**Kick-off: battery trolley with a lifting platform, for greenhouse pipe rails**

Growers of high-wire tomatoes and peppers pick, prune and repair up to the gutters. They now use ladders between the rows. We will build them a battery trolley that runs on the heating pipes and lifts one worker with crates or tools.

**Fits on**
- Pipes of 51 mm at 550 mm centres, tops 175 mm above the row's floor.
- A concrete path at the row ends, 30 mm below the pipe tops. One person must be able to move the trolley along it to the next row.

**Must do**
- Carry 200 kg, and take a sideways pull of 110 N on the top guardrail.
- Deck no more than 850 mm above the pipes when down, and at least 5 m when up, reached within 30 s.
- Drive along the row with the deck at 2.5 m.
- Travel at 90 m/min or more with the deck down.
- Do 40 full lifts and 5 km of travel on one charge.
- Stay up if the lift's supply fails or is cut, and come down without power.

**Size**
- Ready to travel: at most 850 mm wide and 2.6 m long, and through a 2.2 m door on the path.
- Working in the row: nothing wider than 1.2 m.
- Deck at least 1.6 m long. Guardrail height (1100 mm), toe boards and entrance (420 mm clear) to EN 280.
- No more than 1000 kg on the pipes, load included.

**Conditions**
Warm, wet air, dripping water, plant sap and grit. Growers' own workshops will repair it with a saw, a drill and a welding set, so worn or bent pieces must be replaceable with those and with catalogue parts.

**Business**
60 trolleys a year. It is a middle-priced product: cost counts, but not ahead of safety. Processes and suppliers are open.

The designer's answer:

**What the row and the path fix**

The wheels stand 550 mm apart, yet the deck must reach 5 m. That makes sideways stability the governing load case. The second is lift-off, when a folded lift has its worst leverage. The third is the path, where the trolley has no rails.

**Getting the deck up**

A telescopic mast is the first candidate. At one end of a 1.6 m deck, 200 kg at the far end puts 200 × 9.81 × 1.6 = 3.1 kN m through its nested sections. In the middle it blocks a narrow deck. A scissor stack lies flat under the deck and supports it at two places along its length, so I take that.

Four stages of 1700 mm arms fold to 63 mm each and open to 1278 mm, at 49 degrees. The deck goes from 740 to 5600 mm above the pipes. At the same angle, three stages would reach 5 m with arms of about 2.0 m, but the trolley would be some 300 mm longer on the path. I accept one more set of pivots instead.

**Lift-off is the hard moment**

With the stack closed, the deck rises 8.3 mm for each millimetre that the two cylinders extend together. Payload, platform and the scissors' share count as about 400 kg at the deck, so each cylinder needs 400 × 9.81 × 8.3 = 32.6 kN. A 50 mm bore (1963 mm²) needs 166 bar for that, about 175 with friction, and gives 39 kN at the 200 bar relief. The lower cylinder alone would need about 74 kN, all through one pair of frames. I therefore use two in parallel, one from the first outer frame to the second inner one, the other from there to the fourth.

Together they take 2.6 l, which a 6.3 l/min pump delivers in 25 s.

**Arms, pivots and slides**

The arms are S355 tube 60 mm high, which leaves 3 mm for rubber pads in the 63 mm closed pitch. Walls are 3 to 5 mm, thickest in three of the four inner frames, two of which carry the cylinders. The worst pivot carries an estimated 26 kN. On a 30 mm pin in bushes 26 and 16 mm long that is 26 000 / (30 × 42) = 21 MPa on average; edge pressure is higher and remains to be tested. The pins are chromed 42CrMo4 with a grease nipple in the head. The sliding ends run in acetal blocks on stainless strips.

**Standing on a 550 mm track**

On the pipes, 810 kg (200 kg of load and a light estimate of 610 kg for the trolley) resists tipping with 810 × 9.81 × 0.275 = 2.2 kN m. At full height the 110 N pull takes 110 × 6.7 = 0.74 kN m of it, and lean and an off-centre worker take more. Ballast up to the 1000 kg limit would add only about 0.5 kN m. Feet 470 mm from the centre raise the figure to 3.7 kN m.

So each corner has a sliding arm with a screw jack. Above 3 m the lift works only with all four arms out and all feet loaded; the trolley drives only with them in and raised. A Tr20 × 4 screw holds its load without a brake. Pressing a foot down with 1000 N takes about 2.5 N m at 25% efficiency, or 42 N on the 60 mm crank.

**Driving on the pipes**

Flanged steel wheels of 120 mm tread run with their flanges outside the pipes. A 500 W, 3000 rpm motor with a 10:1 gearbox drives the rear axle through 14 and 15 teeth: 280 rpm, or 106 m/min. It gives 14.8 N m, which is 247 N at the tread. Rolling 890 kg at 2% takes 175 N. A 110 mm motor on the axle line would hang 5 mm above the pipe tops, so it sits above and drives by chain. A pan closes the bay below, 9 mm over the pipes.

**Changing rows**

At the row's end the wheel flanges roll on to the concrete. Two frames with small wheels set crosswise then come down 95 mm: 45 to the path and 50 of lift. A 25 mm ram gives 9.8 kN at 200 bar, against an estimated 6.5 kN at the front. The wheels stand only 330 mm apart in the direction of push, so they work only with the deck down.

**The narrow platform**

Posts stand outside the 440 mm deck frame, on brackets. Placed on the deck they would eat into the 420 mm entrance. The gates swing inward, shut by a spring and caught by a hook.

**Sixty a year**

That number pays for no casting or press tools. Frames are sawn tube; plates are laser-cut and folded; bosses are bored after welding, so that the pivots line up. Most steel is painted, plated or chromed, and sliding faces stay free of paint. A workshop can replace a guardrail post with stock tube.

**Power, leads and hoses**

Two 12 V, 110 Ah blocks sit low in the chassis. Hoses, the platform cable and the valves' release cables climb the lower cylinder, then the inner arms, with a loop round each pivot. Flat links carry them from one frame to the next.

Each lift cylinder has a normally closed valve on its port, with no hose between. A burst hose or lost supply leaves both holding. If a hose bursts during lowering, when the valves are open, an orifice in each slows the fall until the control shuts them. A pull knob opens the valves by cable to lower the deck. Both stop buttons cut pump, drive and valves through two relays in series.

That knob is on the chassis. A worker alone in a row could be stranded on the raised deck and try to climb down, so the console has a lowering button with its own small battery. While it is held, a relay puts the coils of the lock valves and the lowering valve on that battery. They take about 40 W, or 1.6 A at 25.6 V. At 6 l/min the 2.6 l are out in 26 s, which uses some 0.01 of its 0.6 Ah. The button carries the current itself, so letting go stops the deck even if the relay sticks. If a hose bursts meanwhile, the worker must let go, since the control can't shut valves that this battery holds open. The orifices must be sized for the fall until then. It is tried at the first lift of each day, since a dead battery would otherwise go unnoticed.

**Building and servicing**

The welded chassis gets axles, motor and chain, then the transfer frames from below, then power pack, batteries and controls. On the rails it gets its stabilisers and covers. The scissor frames are stacked and pinned from the bottom, and the platform goes on last. An orange channel fits over the lower rod to hold the stack up for service; the batteries then lift out upright.

**Check against the brief**

- Pipes and path: met, with 2.5 mm of play beside each pipe and flanges 30 mm deep, like the path.
- Moving rows by one person: to be tested. At 2% rolling resistance the push is about 135 N, empty.
- 200 kg: met on cylinder force. Arm stress, estimated below 0.6 of yield, is to be proved by a load test. That won't show fatigue: the welds' life at 40 lifts a charge must be worked out.
- 110 N pull: met on firm, level ground, on the feet: 110 × 6.9 = 0.76 kN m, and 0.43 for 200 kg at the deck's edge, of 3.7. On soil the 80 mm feet may need wider pads; the buyer must say how firm the rows are. Driving with the deck at 2.5 m is allowed by the controls, up to 3 m, but there it relies on the narrow track. I estimate that 200 N at 3 m tips it at 3 degrees, so travel stops at 1.5. A tipping test must confirm this.
- Deck height: met, 740 and 5600 mm.
- Lift time: 25 s by pump flow. At lift-off, 175 bar at 6.3 l/min is 1.8 kW in the oil, which leaves the 2 kW motor little for losses, so the time under full load is to be tested. Over 30 s, the pack needs a stronger motor.
- Speed: met, 106 m/min at rated motor speed.
- Charge: 40 × 25 s at the lift-off current of about 120 A is 33 Ah, and 47 min at 25 A is 20 Ah. That is half of 110 Ah, but not yet shown to be enough: the loss of capacity at 120 A and with age, and the controls' draw, must be added.
- Holding and lowering without power: provided, to be tested. The console's button lets a worker who is alone come down; the test must show that its battery opens the valves through the whole length of the platform cable. The stop buttons do not halt this lowering, and it does not pause before the arms close, so he or she must look down first. People below stay at risk until this circuit gets a stop contact and a pause.
- Size: met, except that the door's width is still to be confirmed. The trolley is about 745 mm wide over the raised feet, 2.3 m long, 1.94 m high on the transfer wheels, and 1020 mm over the feet when out. I took the door's 2.2 m as its height; the trolley passes broadside, so I must ask whether it is over 2.3 m wide.
- Deck and EN 280 sizes: deck length (1.9 m) met; toe boards, rail height and entrance to be measured on every platform. Rail and gates stand 1110 mm over the plate, and the toe boards 160 mm, or 110 under the gates. At 1100, 150 and 100 the raised tread pattern could put them just short, so each has 10 mm in hand. The entrance is 423 mm between the toe boards' bolt heads, only 3 mm in hand. Guardrail strength is to be tested.
- Mass: I allowed 610 kg, but the pieces add up to about 690. With the load that is 890 kg, within 1000. To be weighed.
- Repair: partly missed. Sawn and drilled pieces can be made in a grower's workshop, but scissor frames need their bosses bored in line, and folded plates, wheels, axles and pins must come from us as spares. I see no cheap cure, so before release I ask the buyer: is that acceptable if we keep them in stock?
- Wet air, sap and grit: coatings and sealed sensors chosen, to be tested. The sprockets are bare and must be plated.
- Cost: not costed. Pieces and hours are to be priced for 60 a year.

design.py (build123d, millimetres) builds the pieces and their assembly, and ends with product, the parts list, where each made piece names the folder of its shop programs. Its other words: bodies: what moves as one, the first standing still; joins: how the copies of a body hold; joints: a tree, each at 0 in the pose drawn; stops: copies that meet at the end of a range; loops: pins that close a linkage; couples: gears, screws, belts and cables; springs: their two ends; cables: drawn only; order: each copy with the way it comes from, and how far; show: about six seconds of the product at work; carries: the load of its use; yearly: how many are made in a year; spec: the ratings, loads, sizes and flows of such a product; drives: what moves each axis; tools: tool points with their payload. Part 1 of 5:

FILE: design.py
"""Battery trolley for the pipe rails of a greenhouse: four scissor stages, two lift cylinders, four stabilisers.

x runs across the rails, y along them from the nose, z up from the floor.
"""
import math
from collections import defaultdict
from contextlib import contextmanager

from build123d import *


# ---------------------------------------------------------------- sizes

# Hollow sections: width, height, wall, corner radius
OUTER_TUBE = (40, 60, 3, 6)
INNER_TUBE = (30, 60, 4, 6)
BASE_TUBE, CYLINDER_TUBE = (40, 60, 4, 6), (30, 60, 5, 7.5)  # thicker walls in the frames that are bent most
BEAM_TUBE = (80, 40, 4, 6)
TUBE_60 = (60, 60, 3, 6)
TUBE_50 = (50, 50, 4, 6)
TUBE_45 = (45, 45, 4, 8)
TUBE_40 = (40, 40, 4, 6)
TUBE_35 = (35, 35, 3, 6)
DECK_TUBE = (40, 25, 2, 3)
GUARD_TUBE = (30, 30, 2, 3)
GATE_TUBE = (25, 25, 2, 3)
CHANNEL = (50, 40, 4)  # web, legs, wall; drawn without its root radius of 4
CLEAR = {3: 3.4, 4: 4.5, 5: 5.5, 6: 6.6, 8: 9, 10: 11, 12: 13, 14: 15}  # clearance holes for screws
PITCH = {3: 0.5, 4: 0.7, 5: 0.8, 6: 1, 8: 1.25, 10: 1.5, 12: 1.75, 14: 2, 16: 2}
TAPPING_PILOT = {2.9: 2.3, 4.8: 3.8}
LEAD_IN = 1  # chamfer on pins and bores
PANEL_HOLE = 22.3  # IEC 60947-5-1 operators
BUTTON_HOLE, GROMMET_HOLE, LEAD_HOLE = 19.2, 30, 12
CAP_HEADS, BUTTON_HEADS = {6: (10, 6, 5), 8: (13, 8, 6)}, {5: (9.5, 2.75, 3), 6: (10.5, 3.3, 4), 8: (14, 4.4, 5)}  # diameter, height, key
PAN_HEADS = {2.9: (5.5, 2.4), 3: (5.6, 2.4), 4: (8, 3.1), 4.8: (9.1, 4)}
FLATS, HEX_HEADS = {6: 10, 8: 13, 10: 16, 12: 18, 14: 21, 16: 24}, {10: 6.4, 12: 7.5, 14: 8.8}
LOCK_NUTS = {8: (6.8, 9.2), 10: (8.4, 11.4), 12: (10.8, 14.4), 14: (12.8, 17)}  # height of the metal, and in all
CLINCH_HOLE, CLINCH_NUT = 8.7, (11, 4, 0.9)  # M6: diameter, height, shank
RIVET_NUTS, RIVET_HEAD_T = {6: (9, 13, 13.7, 6.5), 8: (11, 16, 15.4, 8)}, 1.5  # hole, head, depth once set, thread
WASHER_T, WIDE_WASHERS = 2, {8: (24, 8.4, 2), 10: (30, 10.5, 2.5)}  # ISO 7089 M10, and ISO 7093
SHOULDER_D, SHOULDER_THREAD, SHOULDER_PLAY, SHOULDERS = 10, 13, 0.3, (10, 30, 80)  # ISO 7379, M8

# Heating pipes of the greenhouse: 51 mm at 550 mm centres
RAIL_D, RAIL_WALL, GAUGE, RAIL_TOP = 51, 2.5, 550, 175
RAIL_FROM, RAIL_LENGTH = -2700, 6000
SLEEPER, SLEEPER_FIRST, SLEEPER_PITCH = (650, 80, 20), -1740, 1500
TRAVEL = (-2400, 1000)

# Chassis
LENGTH, HALF_FRAME, HALF_BODY = 2240, 220, 340
SIDE_T, WALL_T, SHEET_T, STEP_T, COVER_T, BOX_T = 5, 4, 3, 2.5, 2, 1.5
INSIDE = HALF_FRAME - SIDE_T
FRAME_BOTTOM, BODY_BOTTOM, BODY_TOP, FRAME_TOP = 195, 270, 515, 584
TAIL_BACK = LENGTH - COVER_T
TAIL_Y = TAIL_BACK - SIDE_T  # inner face of the tail plate
NOSE_DEPTH, NOSE_WINDOW = 100, (290, 130)  # the window behind the panel
SIDE_WINDOWS = ((905, 330), (1430, 370))  # behind the side covers: middle and sill; the rear sill leaves plate all along the power pack's shelf
SIDE_WINDOW_L, SIDE_WINDOW_TOP, SIDE_RAMP = 380, 500, (170, 290)
TUBE_ROOM = (1.6, 1.2)  # a cut-out's play on a hollow section's width and height: EN 10219 allows it 0.8 and 0.5 over, and the laser takes 0.4
ACCESS, ACCESS_Z, ACCESS_SCREWS = (350, 190), 425, (158, 160)
PANEL, PANEL_Z = (255, 100), 432
MAIN_SWITCH_X, BUTTONS_X, BUTTONS_PITCH, STOP_X, SELECTOR_X = -85, -29, 32, 19, 75
STEP_WIDTH, STEP_DEPTH, STEP_LIP, STEP_SCREWS = 372, 160, 40, (150, 22)
REAR_STEP_DEPTH, REAR_STEP_T, TAIL_FLANGE = 218, 4, 40
COVER_FROM, COVER_TO, COVER_SLOPE, COVER_SCREW_Z, COVER_SCREWS = 175, 1660, 15, 566, 4
GUARD_LENGTH, GUARD_TOP, GUARD_REACH, GUARD_SCREWS = 190, 337, 112, 140  # over the rear wheels
BULKHEAD_BOTTOM, BULKHEAD_TOP, BULKHEAD_OFFSET = 290, 530, 35
CABLE_WAY, CABLE_WAY_X, CABLE_WAY_Z = (42, 180, 12), 186, 402  # windows along both side plates
EDGE_TRIM = (1.5, 5)  # wall and lip
MIDDLE_WAY = (240, 130)
SHELF, SHELF_LIP = 360, 30
PAN_Z, PAN_SCREW_Z, PAN_SCREW_X, PAN_EAR = RAIL_TOP + 9, 210, 150, 60  # closes the drive bay from below and clears the pipes' end bend

# Wheels and drive
TREAD_D, FLANGE_D, FLANGE_T, FLANGE_PLAY = 120, 180, 10, 2.5
AXLE_D, AXLE_Z, FRONT_AXLE_Y, WHEELBASE = 25, RAIL_TOP + TREAD_D / 2, 360, 1780
REAR_AXLE_Y = FRONT_AXLE_Y + WHEELBASE
AXLE_NOTCH = 40
UNIT_A, UNIT_W, UNIT_E, UNIT_HOLE, UNIT_G, UNIT_HUB, UNIT_Z = 130, 68, 99, 16, 14, 27, 35.8  # UCFL205
UNIT_RING_D, UNIT_RING_L, UNIT_GRUB_Z = 33.7, 34.1, UNIT_Z - 5
WHEEL_X = HALF_FRAME + UNIT_Z
WHEEL_WIDTH = (GAUGE + RAIL_D) / 2 + FLANGE_PLAY + FLANGE_T - WHEEL_X
WHEEL_PLAY, AXLE_THREAD = 0.2, 26
AXLE_HALF = WHEEL_X + WHEEL_WIDTH + WHEEL_PLAY  # the end discs seat on the axle, so that their bolts don't load the bearings
KEY_B, KEY_H, KEY_SHAFT, KEY_HUB = 8, 7, 4, 3.3  # DIN 6885 A
WHEEL_KEY, WHEEL_KEY_X, SPROCKET_KEY = 40, 282, 25
END_DISC, LOCK_WASHER = (45, 4), (16.6, 10.7, 2)
CHAIN_PITCH, CHAIN_ROLLER, CHAIN_INSIDE, CHAIN_WIDTH, CHAIN_PLATE, CHAIN_LINKS = 15.875, 10.16, 9.65, 16.6, 14.7, 38  # 10B-1
MOTOR_TEETH, AXLE_TEETH, CHAIN_X = 14, 15, 160
SPROCKET_T, SPROCKET_HUB, SPROCKET_L, SPROCKET_SCREW_Z = 9.1, 52, 30, 15
MOTOR_FACE_X, MOTOR_PILOT, MOTOR_PCD, MOTOR_SHAFT_L = 120, 60, 80, 50
TERMINAL_BOX, TERMINAL_BOX_AT = (30, 50, 60), (60, 130)
MOTOR_BODY = ((100, 90), (110, 190), (90, 45))  # gearbox, motor, brake: diameter and length
BRACKET_T, BRACKET_HEIGHT, BRACKET_FOOT, BRACKET_BOLTS, BRACKET_BOLT_X, TENSION = 5, 130, 110, (50, 90), 58, 16
MOTOR_WATTS, MOTOR_RPM, GEARBOX, EFFICIENCY = 500, 3000, 10, 0.87

# Scissors
STAGES, ARM = 4, 1700
PIVOT_Y, PIVOT_Z = 230, 609
RISE, RISE_CLOSED, RISE_OPEN = 1110, 63, 1278
RISE_DRIVING = RISE_CLOSED + (3000 - 740) / STAGES  # the most without stabilisers
OUTER_X, INNER_X = 150, 105
ARM_OVER, END_TUBE_GAP = 30, 65
HALF_STACK = OUTER_X + OUTER_TUBE[0] / 2
INNER_FACE = INNER_X - INNER_TUBE[0] / 2
PIN_D, PIVOT_D, PIN_PLAY = 25, 30, 0.08  # axles and cylinder pins, and the stub pins between the arms; H8/d8 before plating
PIVOT_HEAD, PIVOT_RELIEF = (38, 2.5), (2, 0.3)  # the grinding relief under the head: width and depth
BOSS_D, BUSH_BOSS_D, BOSS_PROUD, END_PLAY = 40, 45, 3, 0.5  # a boss stands proud by the leg of its weld
BUSH_D, BUSH_TIGHT, BUSH_L, BUSH_FLANGE, BUSH_WALL, ANCHOR_L = 28, 0.04, 40, 35, 1.5, 48  # of the anchors and the cylinders' eyes
# Each stub pin runs in two flanged bushes, ISO 3547, with grease between them. At laden lift-off 26 kN and its moment put 70 MPa on the long one's edge
PIVOT_BUSH, PIVOT_BUSHES = (34, 42, 2), {"Long pivot bush": 26, "Short pivot bush": 16}  # outside, flange, wall; lengths, from the inner arm outward
BUSH_BOSS_L = OUTER_TUBE[0] + 2 * BOSS_PROUD
BUSH_BOSS_X = OUTER_X - BUSH_BOSS_L / 2
SLEEVE_X, SLEEVE_END = BUSH_BOSS_X - PIVOT_BUSH[2] - END_PLAY, 176
PIN_BOSS_L = SLEEVE_END - SLEEVE_X  # as long as an axle's sleeve, which takes its place at the slide axle and the platform's anchor
PIN_BOSS_X = SLEEVE_X - PIN_BOSS_L
PIN_HEAD_X = BUSH_BOSS_X + BUSH_BOSS_L + PIVOT_BUSH[2] + END_PLAY
NIPPLE_SEAT, NIPPLE_THREAD, GREASE_WAYS = (18, -10), 8, (5, 3)  # the nipple is sunk in the pin, clear of the tracks: diameter and floor; the way along the pin, and out
GREASE_OUTLET = -END_PLAY - PIVOT_BUSHES["Short pivot bush"] - 4
SPRING_PIN_D, SPRING_PIN_AT, PIN_SHORT = 6, 10, 2  # from the boss's inner end: the spring pin, and the stub pin's tip, which clears the cross tube
CROSS_TUBE_D, CROSS_TUBE_WALL = 35, 4
PIVOT_AXLE_L = 430
TRACK_FROM, TRACK_LENGTH = -60, 1800
LINER = (665, 32, 1.5)  # stainless strips on both flanges of a track, where its block runs
BLOCK, BLOCK_CORNER, BLOCK_BORE = (70, CHANNEL[0] - 2 * (CHANNEL[2] + LINER[2]) - 1, 39), 3, PIN_D + 0.2  # acetal slide block
BLOCK_RELIEF, BLOCK_SCREWS, BLOCK_PILOT = 4, 56, 14  # its long edges clear the roots of the channel
PAD, PAD_AT = (60, 15, 3), 55  # from the end pivots
PLUG_HEAD, PLUG_DEPTH = 3, 8
CLAMP_AT, CLAMP, CLAMP_BORES = (710, 1000, 1230, 1560), (53, 30, 26), (12, 29)  # twin clamps on the inner arms
CLAMPS, BEAM_CLAMP_X = (CLAMP_AT[2:3], CLAMP_AT[:3], CLAMP_AT[:3], CLAMP_AT), 62  # those of each stage, and one on the outer beam
CABLE_ARM, CABLE_POST, CABLE_ARM_FROM = (25, 5), (16, 34), 1430  # parallel to an outer arm, it carries hose and cable from one inner frame to the next
CABLE_ARM_FLOAT = 6  # its upper eye is a slot, so far each way, for the bending of the arms and the errors of the weldments
CABLE_ARM_TO, CABLE_ARM_X = CABLE_ARM_FROM - ARM / 2, INNER_FACE - CABLE_POST[1] - WASHER_T - CABLE_ARM[1] / 2
ARM_TIES, LOOP_REACH = (240, ARM / 4, ARM / 2 - 240), {1: (130, 120), -1: (165, 245)}  # cable and hose take up its swing in a loop round each pivot
PROP, PROP_T, PROP_X, KNOB_STUD = (43, 490, 41), 3, 55.5, 60  # a channel that fits over the lower rod
PROP_FROM, PROP_EAR, PROP_PIN_Z = 22, (40, 54), 44  # its knob passes through two ears under the rod, and keeps it on

# Lift cylinders: each eye by its distance along its frame and its offset from the arm
LOWER_BASE, LOWER_HEAD = (385, -50), (455, 70)
UPPER_BASE, UPPER_HEAD = (1480, -70), (225, 70)
LUG_REACH, LUG_T, LUG_R, LUG_GAP, LUG_RIM = 85, 10, 30, 46, 10
SADDLE_T, SADDLE_FOOT, SADDLE_RIM = 8, (150, 40), 8
DOUBLER, DOUBLER_SHIFT = (400, 48, 4), 100  # it reaches towards the middle of the arm, where the bending is less
BORE, RODS, BARREL_D = 50, {"lower": 35, "upper": 40}, 60
CLOSED, STROKES = {"lower": 870, "upper": 1268}, {"lower": 660, "upper": 680}  # both reach their ends together
EYE_D, EYE_W, BASE_NECK, ROD_NECK, BASE_T, PISTON_L = 50, 45, 45, 35, 15, 35
BARREL_END, PORT_AT, PORT_TOP = CLOSED["lower"] - ROD_NECK - 8, 250, 38
TIE_AT, TIE, SMALL_TIE, TIE_SLACK = 370, (7.6, 1.6), (4.8, 1.3), 0.05  # the tie on the lower barrel; width and thickness of the ties
HOSE_D, HOSE_AT, CORD_D, CORD_AT = 11.5, (0, 36), 11, (22, 29)  # the hose and the platform cable on that barrel
LOOM_D, LOOM_AT = 8, (-20, 27.5)  # and the loom of the lock valves: the lead of their coils, and their release cables
LOOM_BESIDE = (16.5, 11, 20, 45)  # it is spiral-wrapped to the hose, so far off it at a clamp, on the cable arm, in a loop and at the corner of the upper loop
# Past the tie all lie loosely round the back of the barrel, and bow free to the first inner arm. The barrel thus holds their slack inboard and low, clear of the closing arms
BOW_AT, BOW_PITCH, BOW_TURN, BOW_CORNERS = 400, 270, 170, 3  # where that turn begins, its pitch, its end in degrees from the ports' side, and its corners
ARM_LINE = (CABLE_ARM[0] + HOSE_D) / 2 + SMALL_TIE[1]  # and beside a cable arm
PORT_D, PORT_PITCH, PORT_THREAD = 13.2, 1.34, 7  # G1/4
LOCK_VALVE, NIPPLE_L = (40, 26, 22), 20
CARTRIDGE, CARTRIDGE_AT, CARTRIDGE_REACH = (30, 36, 26), (-32, 13), 52  # beside that block: its housing, its axis, and the end of its coil's release
CIRCLIPS = {25: (23.9, 1.2, 3, 4.4), 16: (15.2, 1, 2.2, 3.7)}  # DIN 471: groove, thickness, width, lug
CLIP_PLAY, SHIMS = 1.5, {25: (35, 25.1, 1), 16: (22, 16.1, 2)}  # DIN 988 shims set the end play of the clipped pins
CYLINDER_GRIP = LUG_GAP + 2 * LUG_T + CLIP_PLAY
KEEPER_HEAD, KEEPER_R = (48, 4), 18.5  # a screw through its head locks a cylinder pin to its lug, so that it turns in the eye's bush only
PACK_WATTS, RELIEF_BAR, LIFT_SECONDS = 2000, 200, 25

# Stabilisers
LEG_YS, FOOT_X, LEG_LEAN = (130, 2000), 470, 4
SOCKET_HALF, SOCKET_Z, ROD_Z = 223, FRAME_TOP - TUBE_50[1] / 2, 358
STOW, ARM_FROM, ROD_FROM, GUIDE_D = 125, 126, 135, 20  # the inner ends
GUIDE_SLEEVE, GUIDE_SLEEVE_END, COLLAR = (32, 21, 60), 222, (32, 25)
LOCK_X, LOCK_BOSS, LOCK_THREAD, LOCK_PIN, LOCK_TRAVEL = 203, (32, 29), (20, 1.5, 33), 10, 10
FOOT_D, FOOT_BALL, FOOT_BALL_Z, FOOT_HEX, FOOT_STUD = 80, 21, 13.5, (12.5, 21.5), 80
LEG_BOTTOM, LEG_TOP, LEG_CAP_T = 195, 715, 8  # along the leg, from the foot's ball
JACK_UP, JACK_DOWN, JACK_D, JACK_LEAD = 188, 20, 20, 4  # Tr20 x 4
FOOT_BLOCK_Z, BLOCK_T, THRUST = 44, 20, (35, 10)
# A spring holds the jack screw down by its float until the foot bears 200 N; only then does the lower collar stand before the foot's sensor
JACK_FLOAT, THRUST_SLEEVE, SLEEVE_NECK, FOOT_SPRING = 8, (26, 20.5, 20), 23, (3, 33, 2.5, 36)  # spring: wire, outside, active coils, free length
THRUST_Z = LEG_TOP - THRUST_SLEEVE[2] - THRUST[1]
JACK_COLLAR_Z = THRUST_Z - COLLAR[1]
FLAG_COLLAR_Z = JACK_COLLAR_Z - 20 - COLLAR[1]
FOOT_SENSOR_Z, LEG_TIE_Z, GREASE_Z, LEAD_Z = FLAG_COLLAR_Z + COLLAR[1] - 3, 500, 470, 460
RAISED_SENSOR_Z, RAISED_SENSOR_Y = FLAG_COLLAR_Z - JACK_FLOAT - 14, TUBE_45[1] / 2 - TUBE_45[2] + 0.2  # flush in the leg's wall, it sees the nut only in the last 14 of its way up
JACK_NUT_Z, NUT_SPIGOT = FLAG_COLLAR_Z - JACK_UP - BLOCK_T, (28.5, 10)
STOP_PIN, JACK_TIP = (5, 24), (15, 18)
STOP_PIN_Z = JACK_NUT_Z - NUT_SPIGOT[1] - JACK_DOWN - STOP_PIN[0] / 2
JACK_FROM = STOP_PIN_Z - JACK_TIP[1] / 2
CRANK_D, CRANK_R, CRANK_BEND, CRANK_UP, CRANK_TAIL = 10, 60, 15, 60, 14
CRANK_WASHER_T = 3
CRANK_Z = LEG_TOP + LEG_CAP_T + CRANK_WASHER_T + JACK_FLOAT + CRANK_D / 2
JACK_TO = CRANK_Z + 15

# Transfer gear
# It works on the concrete path at the rows' end, which lies higher than the rows' floor. The trolley drives off the pipes and stands there on its wheels' flanges
PATH_Z, TRANSFER_LIFT = AXLE_Z - FLANGE_D / 2, 50  # the top of that path, and how far the transfer wheels lift the flanges off it
TRANSFER_YS = (640, 1860)
WEB_BOTTOM, WEB_TOP, WEB_FLANGE, WEB_PORT = 285, 520, 34, (40, 150)
POST_X, POST_Z, POST_GUIDE_Z = 85, (215, 515), (275, 425)
CARRIER, CARRIER_Z = (390, 70, 8), 240
CASTOR_X, CASTOR_Z, CASTOR, CASTOR_HUB = 165, 230, (80, 36), 40  # twin wheels: a front corner bears up to 410 kg, with the rated load at the deck's end and 100 off centre
TRANSFER_STROKE = CASTOR_Z - CASTOR[0] / 2 - PATH_Z + TRANSFER_LIFT  # down to the path, and then the lift
CASTOR_SPACER, CASTOR_WASHER, CASTOR_BOLT = (20, 13, TUBE_40[0]), (24, 13, 2.5), (160, 36)  # the bolt's length and thread
RAM_TOP_Z, RAM_BOTTOM_Z, RAM_PIN, RAM_CLOSED, RAM_STROKE = 480, 245, 16, 230, 100
RAM_BORE, RAM_ROD, RAM_D, RAM_PORTS, RAM_PORT_TOP = 25, 16, 35, (45, 155), 24
RAM_EYE, RAM_BARREL, RAM_PISTON, BANJO = 28, (16, 196), (30, 20), (22, 24, 14, 30)  # banjo: diameter, height, outlet's height and reach
RAM_GRIP = TUBE_50[0] + 2 * WALL_T + CLIP_PLAY

# Batteries, power pack and electrics
BATTERY, BATTERY_Y, POLES, POLE_H = (170, 345, 285), 908, (35, 140), 20
TRAY = (2 * BATTERY[0] + 8, BATTERY[1] + 8, 30)
BATTERY_TOP = WEB_TOP - PAD[2] + 0.5  # the hold-downs squeeze their pads by this
TRAY_Z = BATTERY_TOP - BATTERY[2] - COVER_T
POLE_THREAD, POLE_SCREW, POLE_FUSE, POLE_LUG_T = 15, (22, 12, 12), (46, 24, 25), 3  # M8; screw: head, its height, stud
HOLD_DOWN, HOLD_DOWN_X, HOLD_DOWN_SCREW = (30, 3), 128, 19
POLE_COVER, POLE_COVER_TOP, POLE_COVER_SCREWS = (1070, 28), 558, (900, 540)  # length and skirt; screws: pitch and height
PACK_Y, PACK_Z, PACK_BOLTS = 1475, 360, 80
MANIFOLD, PACK_MOTOR, TANK = (130, 90, 130), (115, 200), (150, 250, 150)
COIL, COIL_PITCH = (36, 40), 42
HAND_PUMP, HAND_PUMP_AT, PRESSURE_PORT, PRESSURE_SENSOR_L = (32, 60), (-15, 70), (25, 25), 55  # on the manifold's left face
PACK_PORTS = ((-25, 25), (25, 25), (-25, 60), (25, 60), (-25, 100))  # on the manifold's right face
BOX, BOX_Y, BOX_Z, BOX_SCREWS = (300, 240, 160), 380, 290, (90, 200)
BACKPLATE, LID_OVER, LID_DEPTH, GASKET = (284, 224, 5), 5, 18, (12, 6, 2)  # gasket: width, thickness, squeeze
BACKPLATE_TOP = BOX_Z + BOX_T + BACKPLATE[2]
STUD_Z, POWER_X, CONTROL_Z = 55, -105, 105  # over the backplate
STUD_D, STUD_INSET, TERMINAL_X, ISOLATOR = 8, 12, 18, (60, 60, 50)
GLAND_HOLE, GLAND_H = 20.2, 27
FRONT_GLANDS = ((POWER_X, STUD_Z), (20, CONTROL_Z))
REAR_GLANDS = ((POWER_X, STUD_Z), (75, STUD_Z), (115, STUD_Z), (-100, CONTROL_Z), (-60, CONTROL_Z), (10, CONTROL_Z), (60, CONTROL_Z), (100, CONTROL_Z))
EAR, EAR_T = 10, 3.5
MODULES = {  # on the backplate: size and place
    "Fuse": ((30, 60, 45), (POWER_X, -72)),
    "Contactor": ((44, 56, 45), (POWER_X, 0), (POWER_X, 70)),
    "PLC": ((90, 90, 58), (-10, 35)),
    "Drive controller": ((70, 120, 42), (95, 35)),
    "Tilt sensor": ((40, 40, 22), (100, -70)),
}
BOARD, BOARD_AT, BOARD_HOLES, STANDOFF = (110, 70, 1.6), (-5, -58), (100, 60), (4.2, 12)
PLUGS = {"supply": (-34, -27), "panel": (0, -27), "valves": (30, -27), "coils": (-33, 27), "inputs": (-3, 27), "outputs": (29, 27)}  # on the relay board
LATCH_SCREWS = (112, 130)
SENSOR_D, SENSOR_L, SENSOR_GAP, LEAD_D = 12, 45, 2, 4.5
COLLAR_SENSOR_X, POST_SENSOR_Z = 150, 492
COLLAR_SPOTS = [(i * x, ROD_Z) for i in (-1, 1) for x in (COLLAR_SENSOR_X, COLLAR_SENSOR_X - STOW)]  # in each bulkhead: a rod's inner collar with its arm out, and in
SENSOR_TAB, HEIGHT_SENSOR_X, HEIGHT_GAP, HEIGHT_STAND = (70, 32), 160, 4.5, 12  # the two height sensors reach 8, and stand clear of their tabs
STOWED_AT, ANGLE_SENSOR_AT = 920, 70  # along the left base arm: the flag that shows the stack to be down, between the batteries and the height flag at full stroke, and the sensor that reads its angle
STOWED_FLAG, STOWED_COVER = (28, 32, 62), 13  # root, blade, depth; it passes across its sensor's face, so that the arm's bending doesn't change the gap
PIPE_SENSOR, PIPE_GAP, PIPE_NUT, PIPE_SENSOR_YS = (30, 80), 10, (36, 5), (230, 2226)  # over the left pipe, ahead of the front wheel and behind the rear one
PIPE_TAB, PIPE_TAB_Z = (24, 46), 250  # stem and eye
PIPE_LEADS = [(y + way * 8, 305) for y, way in zip(PIPE_SENSOR_YS, (1, -1))]
FLAG, FLAG_BEHIND, FLAG_Z = (130, 28), 35, 578  # on the left slide block; it covers the height sensor from stowed up to 3 m, and no further
JUNCTION, JUNCTION_Y, JUNCTION_Z = (120, 60, 30), 1170, 440
LAMP_Z, CHARGE_AT = 484, (1690, 503)  # the lowering knob lies opposite the charging socket
BEND = 3.7  # radius of a cable's bends, in diameters
POWER_LANE, SIGNAL_LANE, JUNCTION_PITCH = 179, 201, 11  # between the batteries and the side plates

# Platform and guardrail
DECK_LENGTH, DECK_FROM, DECK_T, DECK_HALF = 1900, -100, 4, HALF_FRAME - 1
FRAME_Z = CHANNEL[0] / 2
DECK_Z = FRAME_Z + DECK_TUBE[1]
DECK_MIDDLE = DECK_FROM + DECK_LENGTH / 2
BEAM_X, POST_BRACKET = HALF_FRAME - DECK_TUBE[0] / 2, (50, 15)  # the posts stand outside the deck, so that an open gate leaves more than the 420 that EN 280 asks
POST_FACE = HALF_FRAME + POST_BRACKET[1]
RAIL_X = POST_FACE + GUARD_TUBE[0] / 2
POST_YS = (DECK_FROM + POST_BRACKET[0] / 2, DECK_MIDDLE, DECK_FROM + DECK_LENGTH - POST_BRACKET[0] / 2)
RIB_YS = (POST_YS[0], 330, 700, 1040, POST_YS[2])
DECK_SCREW_X = 130
GUARD_H, MID_RAIL_Z, TOE_BOARD, KICK_PLATE = 1110 + DECK_T, 600, 160, 110  # each with 10 in hand, for the deck's raised tread
TOE_TOP, POST_BOLT_ZS, POST_BOLT_HOLE, SPACER = DECK_T + TOE_BOARD, (35, 125), 11, (12, CLEAR[8], GUARD_TUBE[1])  # the wide holes take up the weldments' errors
GATE_LUG, GATE_LUG_HOLE, GATE_INSET = (40, 24, 12), 23, (GUARD_TUBE[1] - GATE_TUBE[1]) / 2  # a gate is flush with its posts on the inboard side
GATE_HINGE_X, GATE_OVER, GATE_STILE_X, GATE_TOP_Z = POST_FACE - GATE_LUG_HOLE, 15, 170, GUARD_H - GATE_TUBE[0] / 2
GATE_LATCH, LATCH_GAP = (105, 50, 5), 4  # a tongue on the gate, which passes so far under the hook's lug
GATE_SPRING, SPRING_PRELOAD, SPRING_SLEEVE = (3, 13, 3.3, 12, 38), 75, (18, 11, 47)  # wire, mean radius, pitch, turns, legs; 1 N m with the gate shut
HOOK_T, HOOK_REACH, HOOK_NOSE, HOOK_CATCH, HOOK_PLAY = 5, 70, 16, 8, 4  # the hook hangs under a side rail, out of the way in
HOOK_HORN, HOOK_TAIL, HOOK_LIFT = 45, (22, 30), 15
CONSOLE, CONSOLE_Z, CONSOLE_PITCH, CONSOLE_BOLTS = (84, 330, 80), 975, 50, (22, 54)
STANDBY, STANDBY_Y = (56, 96, 32), -108  # the lowering button's own battery, on the floor of the console
CONSOLE_OFF, CONSOLE_GLAND_Y, CONSOLE_SCREWS, DRAIN = 4, 40, (25, 73), (4, 120)  # it hangs outside the guardrail, a thin nut off its post
CONSOLE_X = RAIL_X + GUARD_TUBE[0] / 2 + CONSOLE_OFF + CONSOLE[0] / 2
DECK_CABLE, POST_TIES, PEDAL_LEAD_D = (150, DECK_MIDDLE - 40), (260, 520, 740), 7
CLIP_X, CLIP_YS, CLIP, CLIP_SCREW, CLIP_LEGS = 60, RIB_YS[1:3], (16.6, 12, 12), 13.5, (19.5, 1.8)  # P-clips under the deck: outside, bore, width
PEDAL, PEDAL_HOLES, PEDAL_AT = (65, 114, 30), (51, 102), (150, 965)  # at the deck's edge, out of the walking line

EMPTY_KG, PAYLOAD_KG, RAILS_KG = 610, 200, 50
SIDE_NEWTONS, FOOT_NEWTONS = 110, 1000  # a worker's pull on the guardrail; a foot that is wound down firmly

X, Y, Z = Vector(1, 0, 0), Vector(0, 1, 0), Vector(0, 0, 1)
UP, DOWN = (Align.CENTER, Align.CENTER, Align.MIN), (Align.CENTER, Align.CENTER, Align.MAX)


# ---------------------------------------------------------------- geometry that follows from the sizes

def at(origin, z=Z, x=None):
    """A place whose z points the given way."""
    return Plane(origin, x_dir=x or (Y if abs(Vector(z).X) > 0.9 else X), z_dir=z).location


def point(place, x=0, y=0, z=0):
    return (place * Pos(x, y, z)).position


def heading(place, way):
    return point(place, *way) - place.position


def span(rise):
    return math.sqrt(ARM**2 - rise**2)


def slope(rise):
    return math.degrees(math.asin(rise / ARM))


def outer_frame(stage, rise=RISE):
    """From the front pivot up and back; y runs along the arms."""
    return Pos(0, PIVOT_Y, PIVOT_Z + stage * rise) * Rot(slope(rise), 0, 0)


def inner_frame(stage, rise=RISE):
    """From the rear pivot up and forward; y runs along the arms."""
    return Pos(0, PIVOT_Y + span(rise), PIVOT_Z + stage * rise) * Rot(0, 0, 180) * Rot(slope(rise), 0, 0)


def cable_arm_frame(stage):
    """From its pivot on an inner frame up and back; y runs along it."""
    return Pos(point(inner_frame(stage), CABLE_ARM_X, CABLE_ARM_FROM)) * Rot(slope(RISE), 0, 0)


def cylinder_eyes(rise=RISE):
    return {"lower": (point(outer_frame(0, rise), 0, *LOWER_BASE), point(inner_frame(1, rise), 0, *LOWER_HEAD)),
            "upper": (point(inner_frame(1, rise), 0, *UPPER_BASE), point(inner_frame(3, rise), 0, *UPPER_HEAD))}


def cylinder_length(which, rise=RISE):
    base, head = cylinder_eyes(rise)[which]
    return (head - base).length


def cylinder_place(which):
    """At the base eye; x runs along the cylinder and z to its port."""
    base, head = cylinder_eyes()[which]
    along = (head - base).normalized()
    return Plane(base, x_dir=along, z_dir=X.cross(along)).location


def leg_face_x(z):
    """Where the inner face of a stabiliser leg is at that height."""
    lean = math.radians(LEG_LEAN)
    return FOOT_X - (z - FOOT_BALL_Z) * math.tan(lean) - TUBE_45[0] / 2 / math.cos(lean)


def pitch_radius(teeth):
    return CHAIN_PITCH / 2 / math.sin(math.pi / teeth)


def chain_centres():
    """The distance of the sprockets at which the chain closes, and the angle of its runs."""
    centres = CHAIN_PITCH * CHAIN_LINKS / 3
    for _ in range(20):
        lean = math.asin((pitch_radius(AXLE_TEETH) - pitch_radius(MOTOR_TEETH)) / centres)
        wrapped = AXLE_TEETH * (0.5 + lean / math.pi) + MOTOR_TEETH * (0.5 - lean / math.pi)
        centres = (CHAIN_LINKS - wrapped) * CHAIN_PITCH / 2 / math.cos(lean)
    return centres, lean


def chain_pins():
    """Clockwise from the axle sprocket, which is at the origin; the motor's lies on +x."""
    (centres, lean), big, small = chain_centres(), pitch_radius(AXLE_TEETH), pitch_radius(MOTOR_TEETH)
    run, wrap, turn = centres * math.cos(lean) / CHAIN_PITCH, MOTOR_TEETH * (0.5 - lean / math.pi), math.degrees(lean)
    pins = []
    for s in range(CHAIN_LINKS):
        if s < run:
            pins.append(Vector(s * CHAIN_PITCH, big).rotate(Axis.Z, -turn))
        elif s < run + wrap:
            pins.append(X * centres + (Y * small).rotate(Axis.Z, -turn - (s - run) * 360 / MOTOR_TEETH))
        elif s < 2 * run + wrap:
            pins.append(Vector((2 * run + wrap - s) * CHAIN_PITCH, -big).rotate(Axis.Z, turn))
        else:
            pins.append((Y * -big).rotate(Axis.Z, turn - (s - 2 * run - wrap) * 360 / AXLE_TEETH))
    return pins


SLIDE = span(RISE)
MOTOR_Z = AXLE_Z + chain_centres()[0]
PLATFORM = Pos(0, PIVOT_Y, PIVOT_Z + STAGES * RISE)
LEG = Pos(FOOT_X, 0, FOOT_BALL_Z) * Rot(0, -LEG_LEAN, 0)
COVER_SCREW_YS = [COVER_FROM + 50 + k * (COVER_TO - COVER_FROM - 100) / (COVER_SCREWS - 1) for k in range(COVER_SCREWS)]
GUARD_SCREW_Z = GUARD_TOP + 18
PAN_FROM = LEG_YS[1] - BULKHEAD_OFFSET - WALL_T
PAN_SCREW_Y = PAN_FROM + PAN_EAR / 2
ACCESS_SPOTS = [(i * ACCESS_SCREWS[0], ACCESS_Z + j * ACCESS_SCREWS[1] / 2) for j in (1, -1) for i in (-1, 0, 1)]
BRACKET_SPOTS = [(BRACKET_BOLT_X + i * BRACKET_BOLTS[0] / 2, MOTOR_Z + j * BRACKET_BOLTS[1] / 2) for i in (-1, 1) for j in (-1, 1)]
BOX_SPOTS = [(i * BOX_SCREWS[0] / 2, j * BOX_SCREWS[1] / 2) for i in (-1, 1) for j in (-1, 1)]
BOARD_SPOTS = [(i * BOARD_HOLES[0] / 2, j * BOARD_HOLES[1] / 2) for i in (-1, 1) for j in (-1, 1)]
MODULE_SPOTS = [(x + i * (size[0] + EAR) / 2, y) for size, *places in MODULES.values() for x, y in places for i in (-1, 1)]
PEDAL_SPOTS = [(i * PEDAL_HOLES[0] / 2, i * PEDAL_HOLES[1] / 2) for i in (-1, 1)]
STANDBY_SPOTS = [(i * (STANDBY[0] + EAR) / 2, STANDBY_Y) for i in (-1, 1)]
DECK_SPOTS = [(i * DECK_SCREW_X, y) for y in RIB_YS for i in (-1, 1)]
JUNCTION_SPOTS = [(JUNCTION_Y, JUNCTION_Z + i * (JUNCTION[0] + EAR) / 2) for i in (-1, 1)]
HOLD_DOWN_YS = (TRANSFER_YS[0] + TUBE_50[0] / 2 + HOLD_DOWN_SCREW, TRANSFER_YS[1] - TUBE_50[0] / 2 - HOLD_DOWN_SCREW)
HOLD_DOWN_L = HOLD_DOWN_YS[1] - HOLD_DOWN_YS[0] + 30
COIL_SPOTS = [Vector(i * COIL_PITCH / 2, j * COIL_PITCH / 2) for i, j in ((1, -1), (-1, -1), (-1, 1), (1, 1))]  # lift, wheels down, wheels up, lower
STOWED_FACE = point(outer_frame(0, RISE_CLOSED), -HEIGHT_SENSOR_X, STOWED_AT, STOWED_COVER - STOWED_FLAG[2] - BASE_TUBE[1] / 2) - Y * HEIGHT_GAP
DRIVING_FACE = Vector(-HEIGHT_SENSOR_X, PIVOT_Y + span(RISE_DRIVING) - FLAG_BEHIND, FLAG_Z - HEIGHT_GAP)  # the faces of the height sensors
CONSOLE_PLACE = Pos(CONSOLE_X, DECK_MIDDLE, CONSOLE_Z) * Rot(0, 0, 180)
ANGLE_SENSOR = MODULES["Tilt sensor"][0]
GATE_FRAMES = [Pos(0, y, 0) * Rot(0, 0, turn) * Pos(0, GATE_INSET, 0) for y, turn in zip(POST_YS[::2], (0, 180))]  # y points inboard
HOOK_Y, HOOK_Z = GATE_TUBE[1] / 2 + GATE_LATCH[2] + HOOK_PLAY + HOOK_REACH, GUARD_H - GUARD_TUBE[0] - GATE_LUG_HOLE
LATCH_TOP = GUARD_H - GUARD_TUBE[0] - GATE_LUG[0] - LATCH_GAP
POST_LINES = (((-5, GUARD_TUBE[0] / 2 + CORD_D / 2), CORD_D), ((6, GUARD_TUBE[0] / 2 + PEDAL_LEAD_D / 2), PEDAL_LEAD_D))  # along the trolley, and inboard of the post's middle
CONSOLE_CONTROLS = ("Emergency stop", "Steel button", "Selector", "Selector", "Steel button", "Speed knob")  # the first steel button, marked in red, lowers the deck without the main supply


# ---------------------------------------------------------------- shapes that many pieces start from

def box_tube(section, start, end, mitres=(0, 0)):
    """Along z; a mitre moves its cut by tan(angle) for each mm of x."""
    width, height, wall, radius = section
    with BuildPart() as tube:
        with BuildSketch(Plane.XY.offset(start - width * bool(mitres[0]))):
            RectangleRounded(width, height, radius)
            RectangleRounded(width - 2 * wall, height - 2 * wall, radius - wall, mode=Mode.SUBTRACT)
        extrude(amount=end - start + width * (bool(mitres[0]) + bool(mitres[1])))
        for z, mitre, keep in ((start, mitres[0], Keep.TOP), (end, mitres[1], Keep.BOTTOM)):
            if mitre:
                split(bisect_by=Plane(Pos(0, 0, z) * Rot(0, -mitre, 0)), keep=keep)
    return tube.part


def drilled(blank, holes):
    """holes: where the drill enters, its direction, diameter and depth."""
    with BuildPart() as piece:
        add(blank)
        for start, way, diameter, depth in holes:
            with Locations(at(start, way)):
                Cylinder(diameter / 2, depth, align=UP, mode=Mode.SUBTRACT)
    return piece.part


def across(section, way, z, diameter, walls=2):
    """A hole through one wall or both of a tube along z."""
    size = section[0] if way.X else section[1]
    return (Z * z - way * size / 2, way, diameter, size if walls == 2 else section[2] + 1)


def ring(outside, bore, length, edge=LEAD_IN):
    with BuildPart() as piece:
        Cylinder(outside / 2, length, align=UP)
        Cylinder(bore / 2, length, align=UP, mode=Mode.SUBTRACT)
        if edge:
            chamfer(piece.edges().filter_by(GeomType.CIRCLE), edge)
    return piece.part


def angle_bar(size, wall, length):
    with BuildPart() as bar:
        with BuildSketch():
            Polygon((0, 0), (size, 0), (size, wall), (wall, wall), (wall, size), (0, size), align=None)
        extrude(amount=length)
    return bar.part


def channel(start, length):
    """Along z, its back on y = 0."""
    web, legs, wall = CHANNEL
    with BuildPart() as bar:
        with BuildSketch(Plane.XY.offset(start)):
            Rectangle(web, legs, align=(Align.CENTER, Align.MIN))
            with Locations((0, wall)):
                Rectangle(web - 2 * wall, legs, align=(Align.CENTER, Align.MIN), mode=Mode.SUBTRACT)
        extrude(amount=length)
    return bar.part


def past_bend(root, t, angle):
    return root * Pos(0, 0, t) * Rot(angle, 0, 0) * Pos(0, 0, -t)


def flange(root, width, t, leg, angle=90, outline=None):
    """A bend of inner radius t and its leg. root lies on the inner face: x along the bend, y onward, z the side it folds to."""
    with BuildPart() as fold:
        with BuildSketch(Plane.XZ):
            Rectangle(width, t, align=(Align.CENTER, Align.MAX))
        revolve(axis=Axis((0, 0, t), X), revolution_arc=angle)
        with BuildSketch(Plane(past_bend(Location(), t, angle))):
            Polygon(*(outline or [(-width / 2, 0), (width / 2, 0), (width / 2, leg), (-width / 2, leg)]), align=None)
        extrude(amount=-t)
    return fold.part.moved(root)


def pan(length, width, height, t):
    """A floor on z = 0 with four walls folded up, relieved at the corners."""
    floor = (length - 4 * t, width - 4 * t)  # the corners are welded shut, but drawn open
    with BuildPart() as piece:
        Box(*floor, t, align=UP)
        for quarter in range(4):
            along, out = floor[quarter % 2], floor[1 - quarter % 2]
            half, leg = along / 2 + t - 0.25, height - 2 * t
            add(flange(Rot(0, 0, 90 * quarter) * Pos(0, out / 2, t), along - 2 * t, t, leg, outline=[(-half, 0), (half, 0), (half, leg), (-half, leg)]))
    return piece.part


# Holes of the sawn pieces
PIVOTS = (0, ARM / 2, ARM)
POST_BOLTS = {"End post": POST_BOLT_ZS, "Middle post": [*POST_BOLT_ZS, *[CONSOLE_Z + z for z in CONSOLE_BOLTS]]}
HOLES = {
    "Outer arm": [across(OUTER_TUBE, X, s, BUSH_BOSS_D) for s in PIVOTS],
    "End arm": [across(OUTER_TUBE, X, s, BUSH_BOSS_D if s else BOSS_D) for s in PIVOTS],
    "Inner arm": [across(INNER_TUBE, X, s, BOSS_D) for s in PIVOTS] + [across(CYLINDER_TUBE, X, s, RIVET_NUTS[6][0], 1) for s in CLAMP_AT],
    "Cross tube": [(Y * -CROSS_TUBE_D / 2, Y, SPRING_PIN_D, CROSS_TUBE_D)],
    "Pin boss": [((0, -BOSS_D / 2, SPRING_PIN_AT), Y, SPRING_PIN_D, BOSS_D)],
    "Pivot pin": [((0, -PIVOT_D / 2, PIN_BOSS_X + SPRING_PIN_AT - PIN_HEAD_X), Y, SPRING_PIN_D, PIVOT_D), ((0, -PIVOT_D / 2, GREASE_OUTLET), Y, GREASE_WAYS[1], PIVOT_D / 2)],
    "Grease way": [(Z * PIVOT_HEAD[1], -Z, d, PIVOT_HEAD[1] - z) for d, z in (NIPPLE_SEAT, (GREASE_WAYS[0], GREASE_OUTLET - 4), (6, NIPPLE_SEAT[1] - NIPPLE_THREAD))],
    "Pivot axle": [(Y * -PIN_D / 2, Y, SPRING_PIN_D, PIN_D)],
    "Cylinder pin": [((KEEPER_R, 0, KEEPER_HEAD[1]), -Z, CLEAR[6], KEEPER_HEAD[1])],
    "Cable post": [(Z * CABLE_POST[1], -Z, 8, SHOULDER_THREAD + 5)],
    "Outer beam": [across(BEAM_TUBE, -Y, BEAM_CLAMP_X, RIVET_NUTS[6][0], 1)],
    "Inner beam": [across(BEAM_TUBE, Y, PROP_X, RIVET_NUTS[8][0], 1)],
    "Track": [((0, 0, 0), Y, BOSS_D, CHANNEL[2] + 1)]  # for the anchor; the slide axle goes in with the stack closed, or held up
    + [((0, 0, z), Y, PIN_D + 1, CHANNEL[2] + 1) for z in (span(RISE_CLOSED), SLIDE)],
    "Arm socket": [across(TUBE_50, -Y, side * LOCK_X, LOCK_THREAD[0] + 1, 1) for side in (-1, 1)],
    "Stabiliser arm": [across(TUBE_40, -X, LOCK_X + shift, LOCK_PIN + 2, 1) for shift in (0, STOW)],
    "Leg": [*[across(TUBE_45, -Y, z, SENSOR_D, 1) for z in (FOOT_SENSOR_Z, RAISED_SENSOR_Z)], across(TUBE_45, X, GREASE_Z, 6, 1)],
    "Inner leg": [across(TUBE_35, X, STOP_PIN_Z, 10)],  # to drive the stop pin
    "Collar": [((0, -COLLAR[0] / 2, COLLAR[1] / 2), Y, SPRING_PIN_D, COLLAR[0])],
    "Guide rod": [((-GUIDE_D / 2, 0, z), X, SPRING_PIN_D, GUIDE_D) for z in (GUIDE_SLEEVE_END - GUIDE_SLEEVE[2] - COLLAR[1] / 2, GUIDE_SLEEVE_END + STOW + COLLAR[1] / 2)],
    "Jack screw": [((-JACK_TIP[0] / 2, 0, STOP_PIN_Z), X, STOP_PIN[0], JACK_TIP[0]), *[((0, -JACK_D / 2, z + COLLAR[1] / 2), Y, SPRING_PIN_D, JACK_D) for z in (FLAG_COLLAR_Z, JACK_COLLAR_Z)],
                   ((0, -JACK_D / 2, CRANK_Z), Y, CRANK_D + 0.1, JACK_D), (Z * JACK_TO, -Z, 6, JACK_TO - CRANK_Z)],
    "Foot block": [(Z * BLOCK_T, -Z, 16, BLOCK_T)],
    "Axle": [(Z * side * AXLE_HALF, -Z * side, 10, AXLE_THREAD) for side in (-1, 1)],
    "Hold-down": [((HOLD_DOWN[0] / 2, HOLD_DOWN[1], z), -Y, CLEAR[6], HOLD_DOWN[1]) for z in (15, HOLD_DOWN_L - 15)]
    + [((HOLD_DOWN[1], POLE_COVER_SCREWS[1] - WEB_TOP, (HOLD_DOWN_L + i * POLE_COVER_SCREWS[0]) / 2), -X, 5, HOLD_DOWN[1]) for i in (-1, 1)],
    "Deck rib": [across(DECK_TUBE, -Y, side * DECK_SCREW_X, TAPPING_PILOT[4.8], 1) for side in (-1, 1)] + [across(DECK_TUBE, Y, CLIP_X + CLIP_SCREW, TAPPING_PILOT[4.8], 1)],
    "Post bracket": [((0, -POST_BRACKET[1] / 2, z), Y, POST_BOLT_HOLE, POST_BRACKET[1]) for z in POST_BOLT_ZS],
    **{post: [across(GUARD_TUBE, Y, z, SPACER[0]) for z in heights] for post, heights in POST_BOLTS.items()},
    "Gate rail": [across(GATE_TUBE, Y, GATE_HINGE_X, SHOULDER_D + SHOULDER_PLAY)],
}

# Sawn hollow sections: section, from, to, and the mitres at both ends
SAWN = {
    "Outer arm": (OUTER_TUBE, -END_TUBE_GAP, ARM + END_TUBE_GAP),
    "End arm": (OUTER_TUBE, -ARM_OVER, ARM + END_TUBE_GAP),
    "Base arm": (BASE_TUBE, -ARM_OVER, ARM + END_TUBE_GAP),
    "Inner arm": (INNER_TUBE, -ARM_OVER, ARM + ARM_OVER),
    "Cylinder arm": (CYLINDER_TUBE, -ARM_OVER, ARM + ARM_OVER),
    "End tube": (TUBE_60, -HALF_STACK, HALF_STACK),
    "Outer beam": (BEAM_TUBE, -HALF_STACK, HALF_STACK),
    "Inner beam": (BEAM_TUBE, DOUBLER[2] + SADDLE_T - INNER_FACE, INNER_FACE - DOUBLER[2] - SADDLE_T),
    "Arm socket": (TUBE_50, -SOCKET_HALF, SOCKET_HALF),
    "Stabiliser arm": (TUBE_40, ARM_FROM, leg_face_x(SOCKET_Z), (0, -LEG_LEAN)),
    "Leg": (TUBE_45, LEG_BOTTOM, LEG_TOP),
    "Inner leg": (TUBE_35, FOOT_BLOCK_Z + BLOCK_T, JACK_NUT_Z),
    "Transfer post": (TUBE_40, *POST_Z),
    "Post guide": (TUBE_50, *POST_GUIDE_Z),
    "Deck beam": (DECK_TUBE, DECK_FROM, DECK_FROM + DECK_LENGTH),
    "Deck rib": (DECK_TUBE, DECK_TUBE[0] - HALF_FRAME, HALF_FRAME - DECK_TUBE[0]),
    "End post": (GUARD_TUBE, 0, GUARD_H - GUARD_TUBE[0] / 2, (0, 45)),
    "Middle post": (GUARD_TUBE, 0, GUARD_H - GUARD_TUBE[0]),
    "Top rail": (GUARD_TUBE, POST_YS[0] - DECK_MIDDLE, POST_YS[2] - DECK_MIDDLE, (-45, 45)),
    "Knee rail": (GUARD_TUBE, GUARD_TUBE[0] / 2, POST_YS[2] - DECK_MIDDLE - GUARD_TUBE[0] / 2),
    "Gate rail": (GATE_TUBE, -GATE_HINGE_X - GATE_OVER, GATE_HINGE_X + GATE_OVER),
    "Gate stile": (GATE_TUBE, MID_RAIL_Z + GATE_TUBE[0] / 2, GATE_TOP_Z - GATE_TUBE[0] / 2),
}
HOLES["Base arm"] = HOLES["End arm"] + [across(BASE_TUBE, X, ANGLE_SENSOR_AT + i * (ANGLE_SENSOR[0] + EAR) / 2, 4, 1) for i in (-1, 1)]
HOLES["Cylinder arm"] = HOLES["Inner arm"]


def sawn(name):
    return drilled(box_tube(*SAWN[name]), HOLES.get(name, []))


# ---------------------------------------------------------------- chassis

def make_side_plate():
    """x runs along the trolley, y up."""
    front, low, corner = SHEET_T, BODY_BOTTOM + SHEET_T, 6
    with BuildPart() as plate:
        with BuildSketch():
            Polygon((front, low + corner), (front + corner, low), (SIDE_RAMP[0], low), (SIDE_RAMP[1], FRAME_BOTTOM), (TAIL_BACK, FRAME_BOTTOM),
                    (TAIL_BACK, FRAME_TOP - corner), (TAIL_BACK - corner, FRAME_TOP), (front, FRAME_TOP), align=None)
            with Locations(*[(y, FRAME_TOP) for y in LEG_YS]):
                RectangleRounded(TUBE_50[0] + TUBE_ROOM[1], 2 * TUBE_50[1], TUBE_50[3], mode=Mode.SUBTRACT)
            with Locations(*[(y, ROD_Z) for y in LEG_YS]):
                Circle(GUIDE_SLEEVE[0] / 2 + 0.1, mode=Mode.SUBTRACT)
            with Locations(*[(y, LEAD_Z) for y in LEG_YS], *PIPE_LEADS):
                Circle(LEAD_HOLE / 2, mode=Mode.SUBTRACT)
            for y, sill in SIDE_WINDOWS:
                with Locations((y, (sill + SIDE_WINDOW_TOP) / 2)):
                    RectangleRounded(SIDE_WINDOW_L, SIDE_WINDOW_TOP - sill, 40, mode=Mode.SUBTRACT)
            for y in (FRONT_AXLE_Y, REAR_AXLE_Y):  # the axles go in from below
                with Locations((y, FRAME_BOTTOM)):
                    SlotCenterToCenter(2 * (AXLE_Z - FRAME_BOTTOM), AXLE_NOTCH, rotation=90, mode=Mode.SUBTRACT)
                with Locations((y - UNIT_E / 2, AXLE_Z), (y + UNIT_E / 2, AXLE_Z)):
                    Circle(CLEAR[14] / 2, mode=Mode.SUBTRACT)
            with Locations(*[(y, COVER_SCREW_Z) for y in COVER_SCREW_YS], *[(REAR_AXLE_Y + i * GUARD_SCREWS / 2, GUARD_SCREW_Z) for i in (-1, 1)], (PAN_SCREW_Y, PAN_SCREW_Z)):
                Circle(5 / 2, mode=Mode.SUBTRACT)
            with Locations(CHARGE_AT):
                Circle(PANEL_HOLE / 2, mode=Mode.SUBTRACT)
            with Locations(*JUNCTION_SPOTS):
                Circle(4 / 2, mode=Mode.SUBTRACT)
        extrude(amount=SIDE_T)
    return plate.part


def make_nose():
    """The face lies on z = 0, x across, y up; its flanges fold back along -z."""
    t, leg = SHEET_T, NOSE_DEPTH - 2 * SHEET_T
    half, low, high, top = HALF_BODY - 2 * t, BODY_BOTTOM + 2 * t, BODY_TOP - 2 * t, FRAME_TOP - 2 * t
    wing_from, wing_to = HALF_FRAME + t, half - t
    with BuildPart() as nose:
        with BuildSketch():
            Polygon((-half, low), (half, low), (half, high), (HALF_FRAME, high), (HALF_FRAME, top), (-HALF_FRAME, top), (-HALF_FRAME, high), (-half, high), align=None)
            with Locations((0, ACCESS_Z)):
                RectangleRounded(*NOSE_WINDOW, 10, mode=Mode.SUBTRACT)
            with Locations(*ACCESS_SPOTS):
                Circle(CLINCH_HOLE / 2, mode=Mode.SUBTRACT)
        extrude(amount=-t)
        add(flange(at((0, low, -t), -Z, X), 2 * wing_to, t, leg))
        add(flange(at((0, top, -t), -Z, -X), 2 * INSIDE - 1, t, leg))
        for side in (-1, 1):
            tall = (high - low) / 2 + t - 0.25
            add(flange(at((side * half, (low + high) / 2, -t), -Z, Y * side), high - low - 2 * t, t, leg, outline=[(-tall, 0), (tall, 0), (tall, leg), (-tall, leg)]))
            add(flange(at((side * (wing_from + wing_to) / 2, high, -t), -Z, -X), wing_to - wing_from, t, leg))
        with Locations(*[at((i * STEP_SCREWS[0], FRAME_TOP, -NOSE_DEPTH + STEP_SCREWS[1]), -Y) for i in (-1, 1)]):
            Cylinder(CLINCH_HOLE / 2, t, align=UP, mode=Mode.SUBTRACT)
    return nose.part


def make_tail_plate():
    """The inner face lies on z = 0, x across, y up; the top folds forward along +z."""
    t = SIDE_T
    with BuildPart() as plate:
        with BuildSketch():
            with Locations((0, FRAME_BOTTOM)):
                Rectangle(2 * INSIDE, FRAME_TOP - 2 * t - FRAME_BOTTOM, align=(Align.CENTER, Align.MIN))
            with Locations(*BRACKET_SPOTS):  # slots to tension the chain
                SlotCenterToCenter(TENSION, CLEAR[10], rotation=90, mode=Mode.SUBTRACT)
            with Locations((-CABLE_WAY_X, LAMP_Z)):
                Circle(PANEL_HOLE / 2, mode=Mode.SUBTRACT)
            with Locations((-PAN_SCREW_X, PAN_SCREW_Z), (PAN_SCREW_X, PAN_SCREW_Z)):
                Circle(5 / 2, mode=Mode.SUBTRACT)
        extrude(amount=-t)
        add(flange(Pos(0, FRAME_TOP - 2 * t, 0), 2 * INSIDE, t, TAIL_FLANGE - t))
        with Locations(*[at((i * STEP_SCREWS[0], FRAME_TOP, STEP_SCREWS[1]), -Y) for i in (-1, 1)]):
            Cylinder(5 / 2, t, align=UP, mode=Mode.SUBTRACT)
    return plate.part


def bulkhead(closed):
    """The rear one closes the drive bay but for two grommets; the panel's leads pass through a window in the front one."""
    with BuildPart() as plate:
        with BuildSketch():
            with Locations((0, BULKHEAD_BOTTOM)):
                Rectangle(2 * INSIDE, BULKHEAD_TOP - BULKHEAD_BOTTOM, align=(Align.CENTER, Align.MIN))
            if closed:
                with Locations((-CABLE_WAY_X, LAMP_Z), (CABLE_WAY_X, LAMP_Z)):
                    Circle(GROMMET_HOLE / 2, mode=Mode.SUBTRACT)
            else:
                with Locations((0, CABLE_WAY_Z)):
                    RectangleRounded(*MIDDLE_WAY, 20, mode=Mode.SUBTRACT)
                with Locations((0, ROD_Z - SENSOR_TAB[1] / 2)):  # a tongue for the inner sensors
                    RectangleRounded(2 * (COLLAR_SENSOR_X - STOW) + SENSOR_TAB[1], 2 * SENSOR_TAB[1], 8)
            with Locations(*COLLAR_SPOTS):
                Circle(SENSOR_D / 2, mode=Mode.SUBTRACT)
        extrude(amount=WALL_T)
    return plate.part


def make_front_bulkhead():
    return bulkhead(closed=False)


def make_rear_bulkhead():
    return bulkhead(closed=True)


def make_transfer_web():
    """The face towards the posts lies on z = 0; the top folds away from them."""
    t = WALL_T
    with BuildPart() as web:
        with BuildSketch():
            with Locations((0, WEB_BOTTOM)):
                Rectangle(2 * INSIDE, WEB_TOP - 2 * t - WEB_BOTTOM, align=(Align.CENTER, Align.MIN))
            with Locations((-CABLE_WAY_X, CABLE_WAY_Z), (CABLE_WAY_X, CABLE_WAY_Z)):
                RectangleRounded(*CABLE_WAY, mode=Mode.SUBTRACT)
            with Locations((0, RAM_TOP_Z - sum(RAM_PORTS) / 2)):
                RectangleRounded(*WEB_PORT, 16, mode=Mode.SUBTRACT)
            with Locations((0, RAM_TOP_Z)):
                Circle(RAM_PIN / 2 + 0.1, mode=Mode.SUBTRACT)
            with Locations((-POST_X, POST_SENSOR_Z), (POST_X, POST_SENSOR_Z)):
                Circle(SENSOR_D / 2, mode=Mode.SUBTRACT)
        extrude(amount=t)
        add(flange(Pos(0, WEB_TOP - 2 * t, t), 2 * INSIDE, t, WEB_FLANGE - 2 * t))
        with Locations(*[at((i * HOLD_DOWN_X, WEB_TOP, HOLD_DOWN_SCREW), -Y) for i in (-1, 1)]):
            Cylinder(CLINCH_HOLE / 2, t, align=UP, mode=Mode.SUBTRACT)
    return web.part


def make_shelf():
    """The top lies on z = 0; it takes the electrical box, the battery tray or the power pack."""
    t, flat = SHEET_T, SHELF - 4 * SHEET_T
    with BuildPart() as shelf:
        with BuildSketch():
            Rectangle(2 * INSIDE, flat)
            with Locations(*BOX_SPOTS):
                Circle(CLEAR[5] / 2, mode=Mode.SUBTRACT)
            with GridLocations(PACK_BOLTS, 0, 2, 1):
                Circle(CLEAR[10] / 2, mode=Mode.SUBTRACT)
        extrude(amount=-t)
        for side in (-1, 1):
            add(flange(at((0, side * flat / 2, -t), -Z, X * -side), 2 * INSIDE, t, SHELF_LIP - 2 * t))
    return shelf.part


def make_battery_tray():
    return pan(*TRAY, COVER_T)


def make_hold_down():
    return drilled(angle_bar(*HOLD_DOWN, HOLD_DOWN_L), HOLES["Hold-down"])


def make_pole_cover():
    """It roofs the poles of the batteries and the studs of the pump, and is open at both ends for their gas. The top lies on z = 0."""
    (length, skirt), t, half = POLE_COVER, BOX_T, HOLD_DOWN_X - HOLD_DOWN[0] / 2 + HOLD_DOWN[1]
    with BuildPart() as cover:
        Box(2 * (half - t), length, t, align=DOWN)
        for side in (-1, 1):
            add(flange(at((side * (half - t), 0, -t), -Z, Y * side), length, t, skirt - 2 * t))
        with Locations(*[at((side * half, i * POLE_COVER_SCREWS[0] / 2, POLE_COVER_SCREWS[1] - POLE_COVER_TOP), X * side) for side in (-1, 1) for i in (-1, 1)]):
            Cylinder(CLEAR[5] / 2, t, align=UP, mode=Mode.SUBTRACT)
    return cover.part


def make_sensor_tab():
    with BuildPart() as tab:
        with BuildSketch() as outline:
            Rectangle(*SENSOR_TAB, align=(Align.MIN, Align.CENTER))
            fillet(outline.vertices().group_by(Axis.X)[-1], 8)
            with Locations((INSIDE - HEIGHT_SENSOR_X, 0)):
                Circle(SENSOR_D / 2, mode=Mode.SUBTRACT)
        extrude(amount=WALL_T)
    return tab.part


def make_pipe_tab():
    """Its root lies on x = 0, against the side plate, and its eye over the pipe."""
    (stem, eye), reach = PIPE_TAB, GAUGE / 2 - HALF_FRAME
    with BuildPart() as tab:
        with BuildSketch():
            Rectangle(reach, stem, align=(Align.MIN, Align.CENTER))
            with Locations((reach, 0)):
                Circle(eye / 2)
                Circle(PIPE_SENSOR[0] / 2 + 0.25, mode=Mode.SUBTRACT)
        extrude(amount=SIDE_T)
    return tab.part


def make_track():
    """The anchor lies at z = 0."""
    return drilled(channel(TRACK_FROM, TRACK_LENGTH), HOLES["Track"])


def make_track_liner():
    with BuildPart() as strip:
        Box(*LINER, align=UP)
    return strip.part
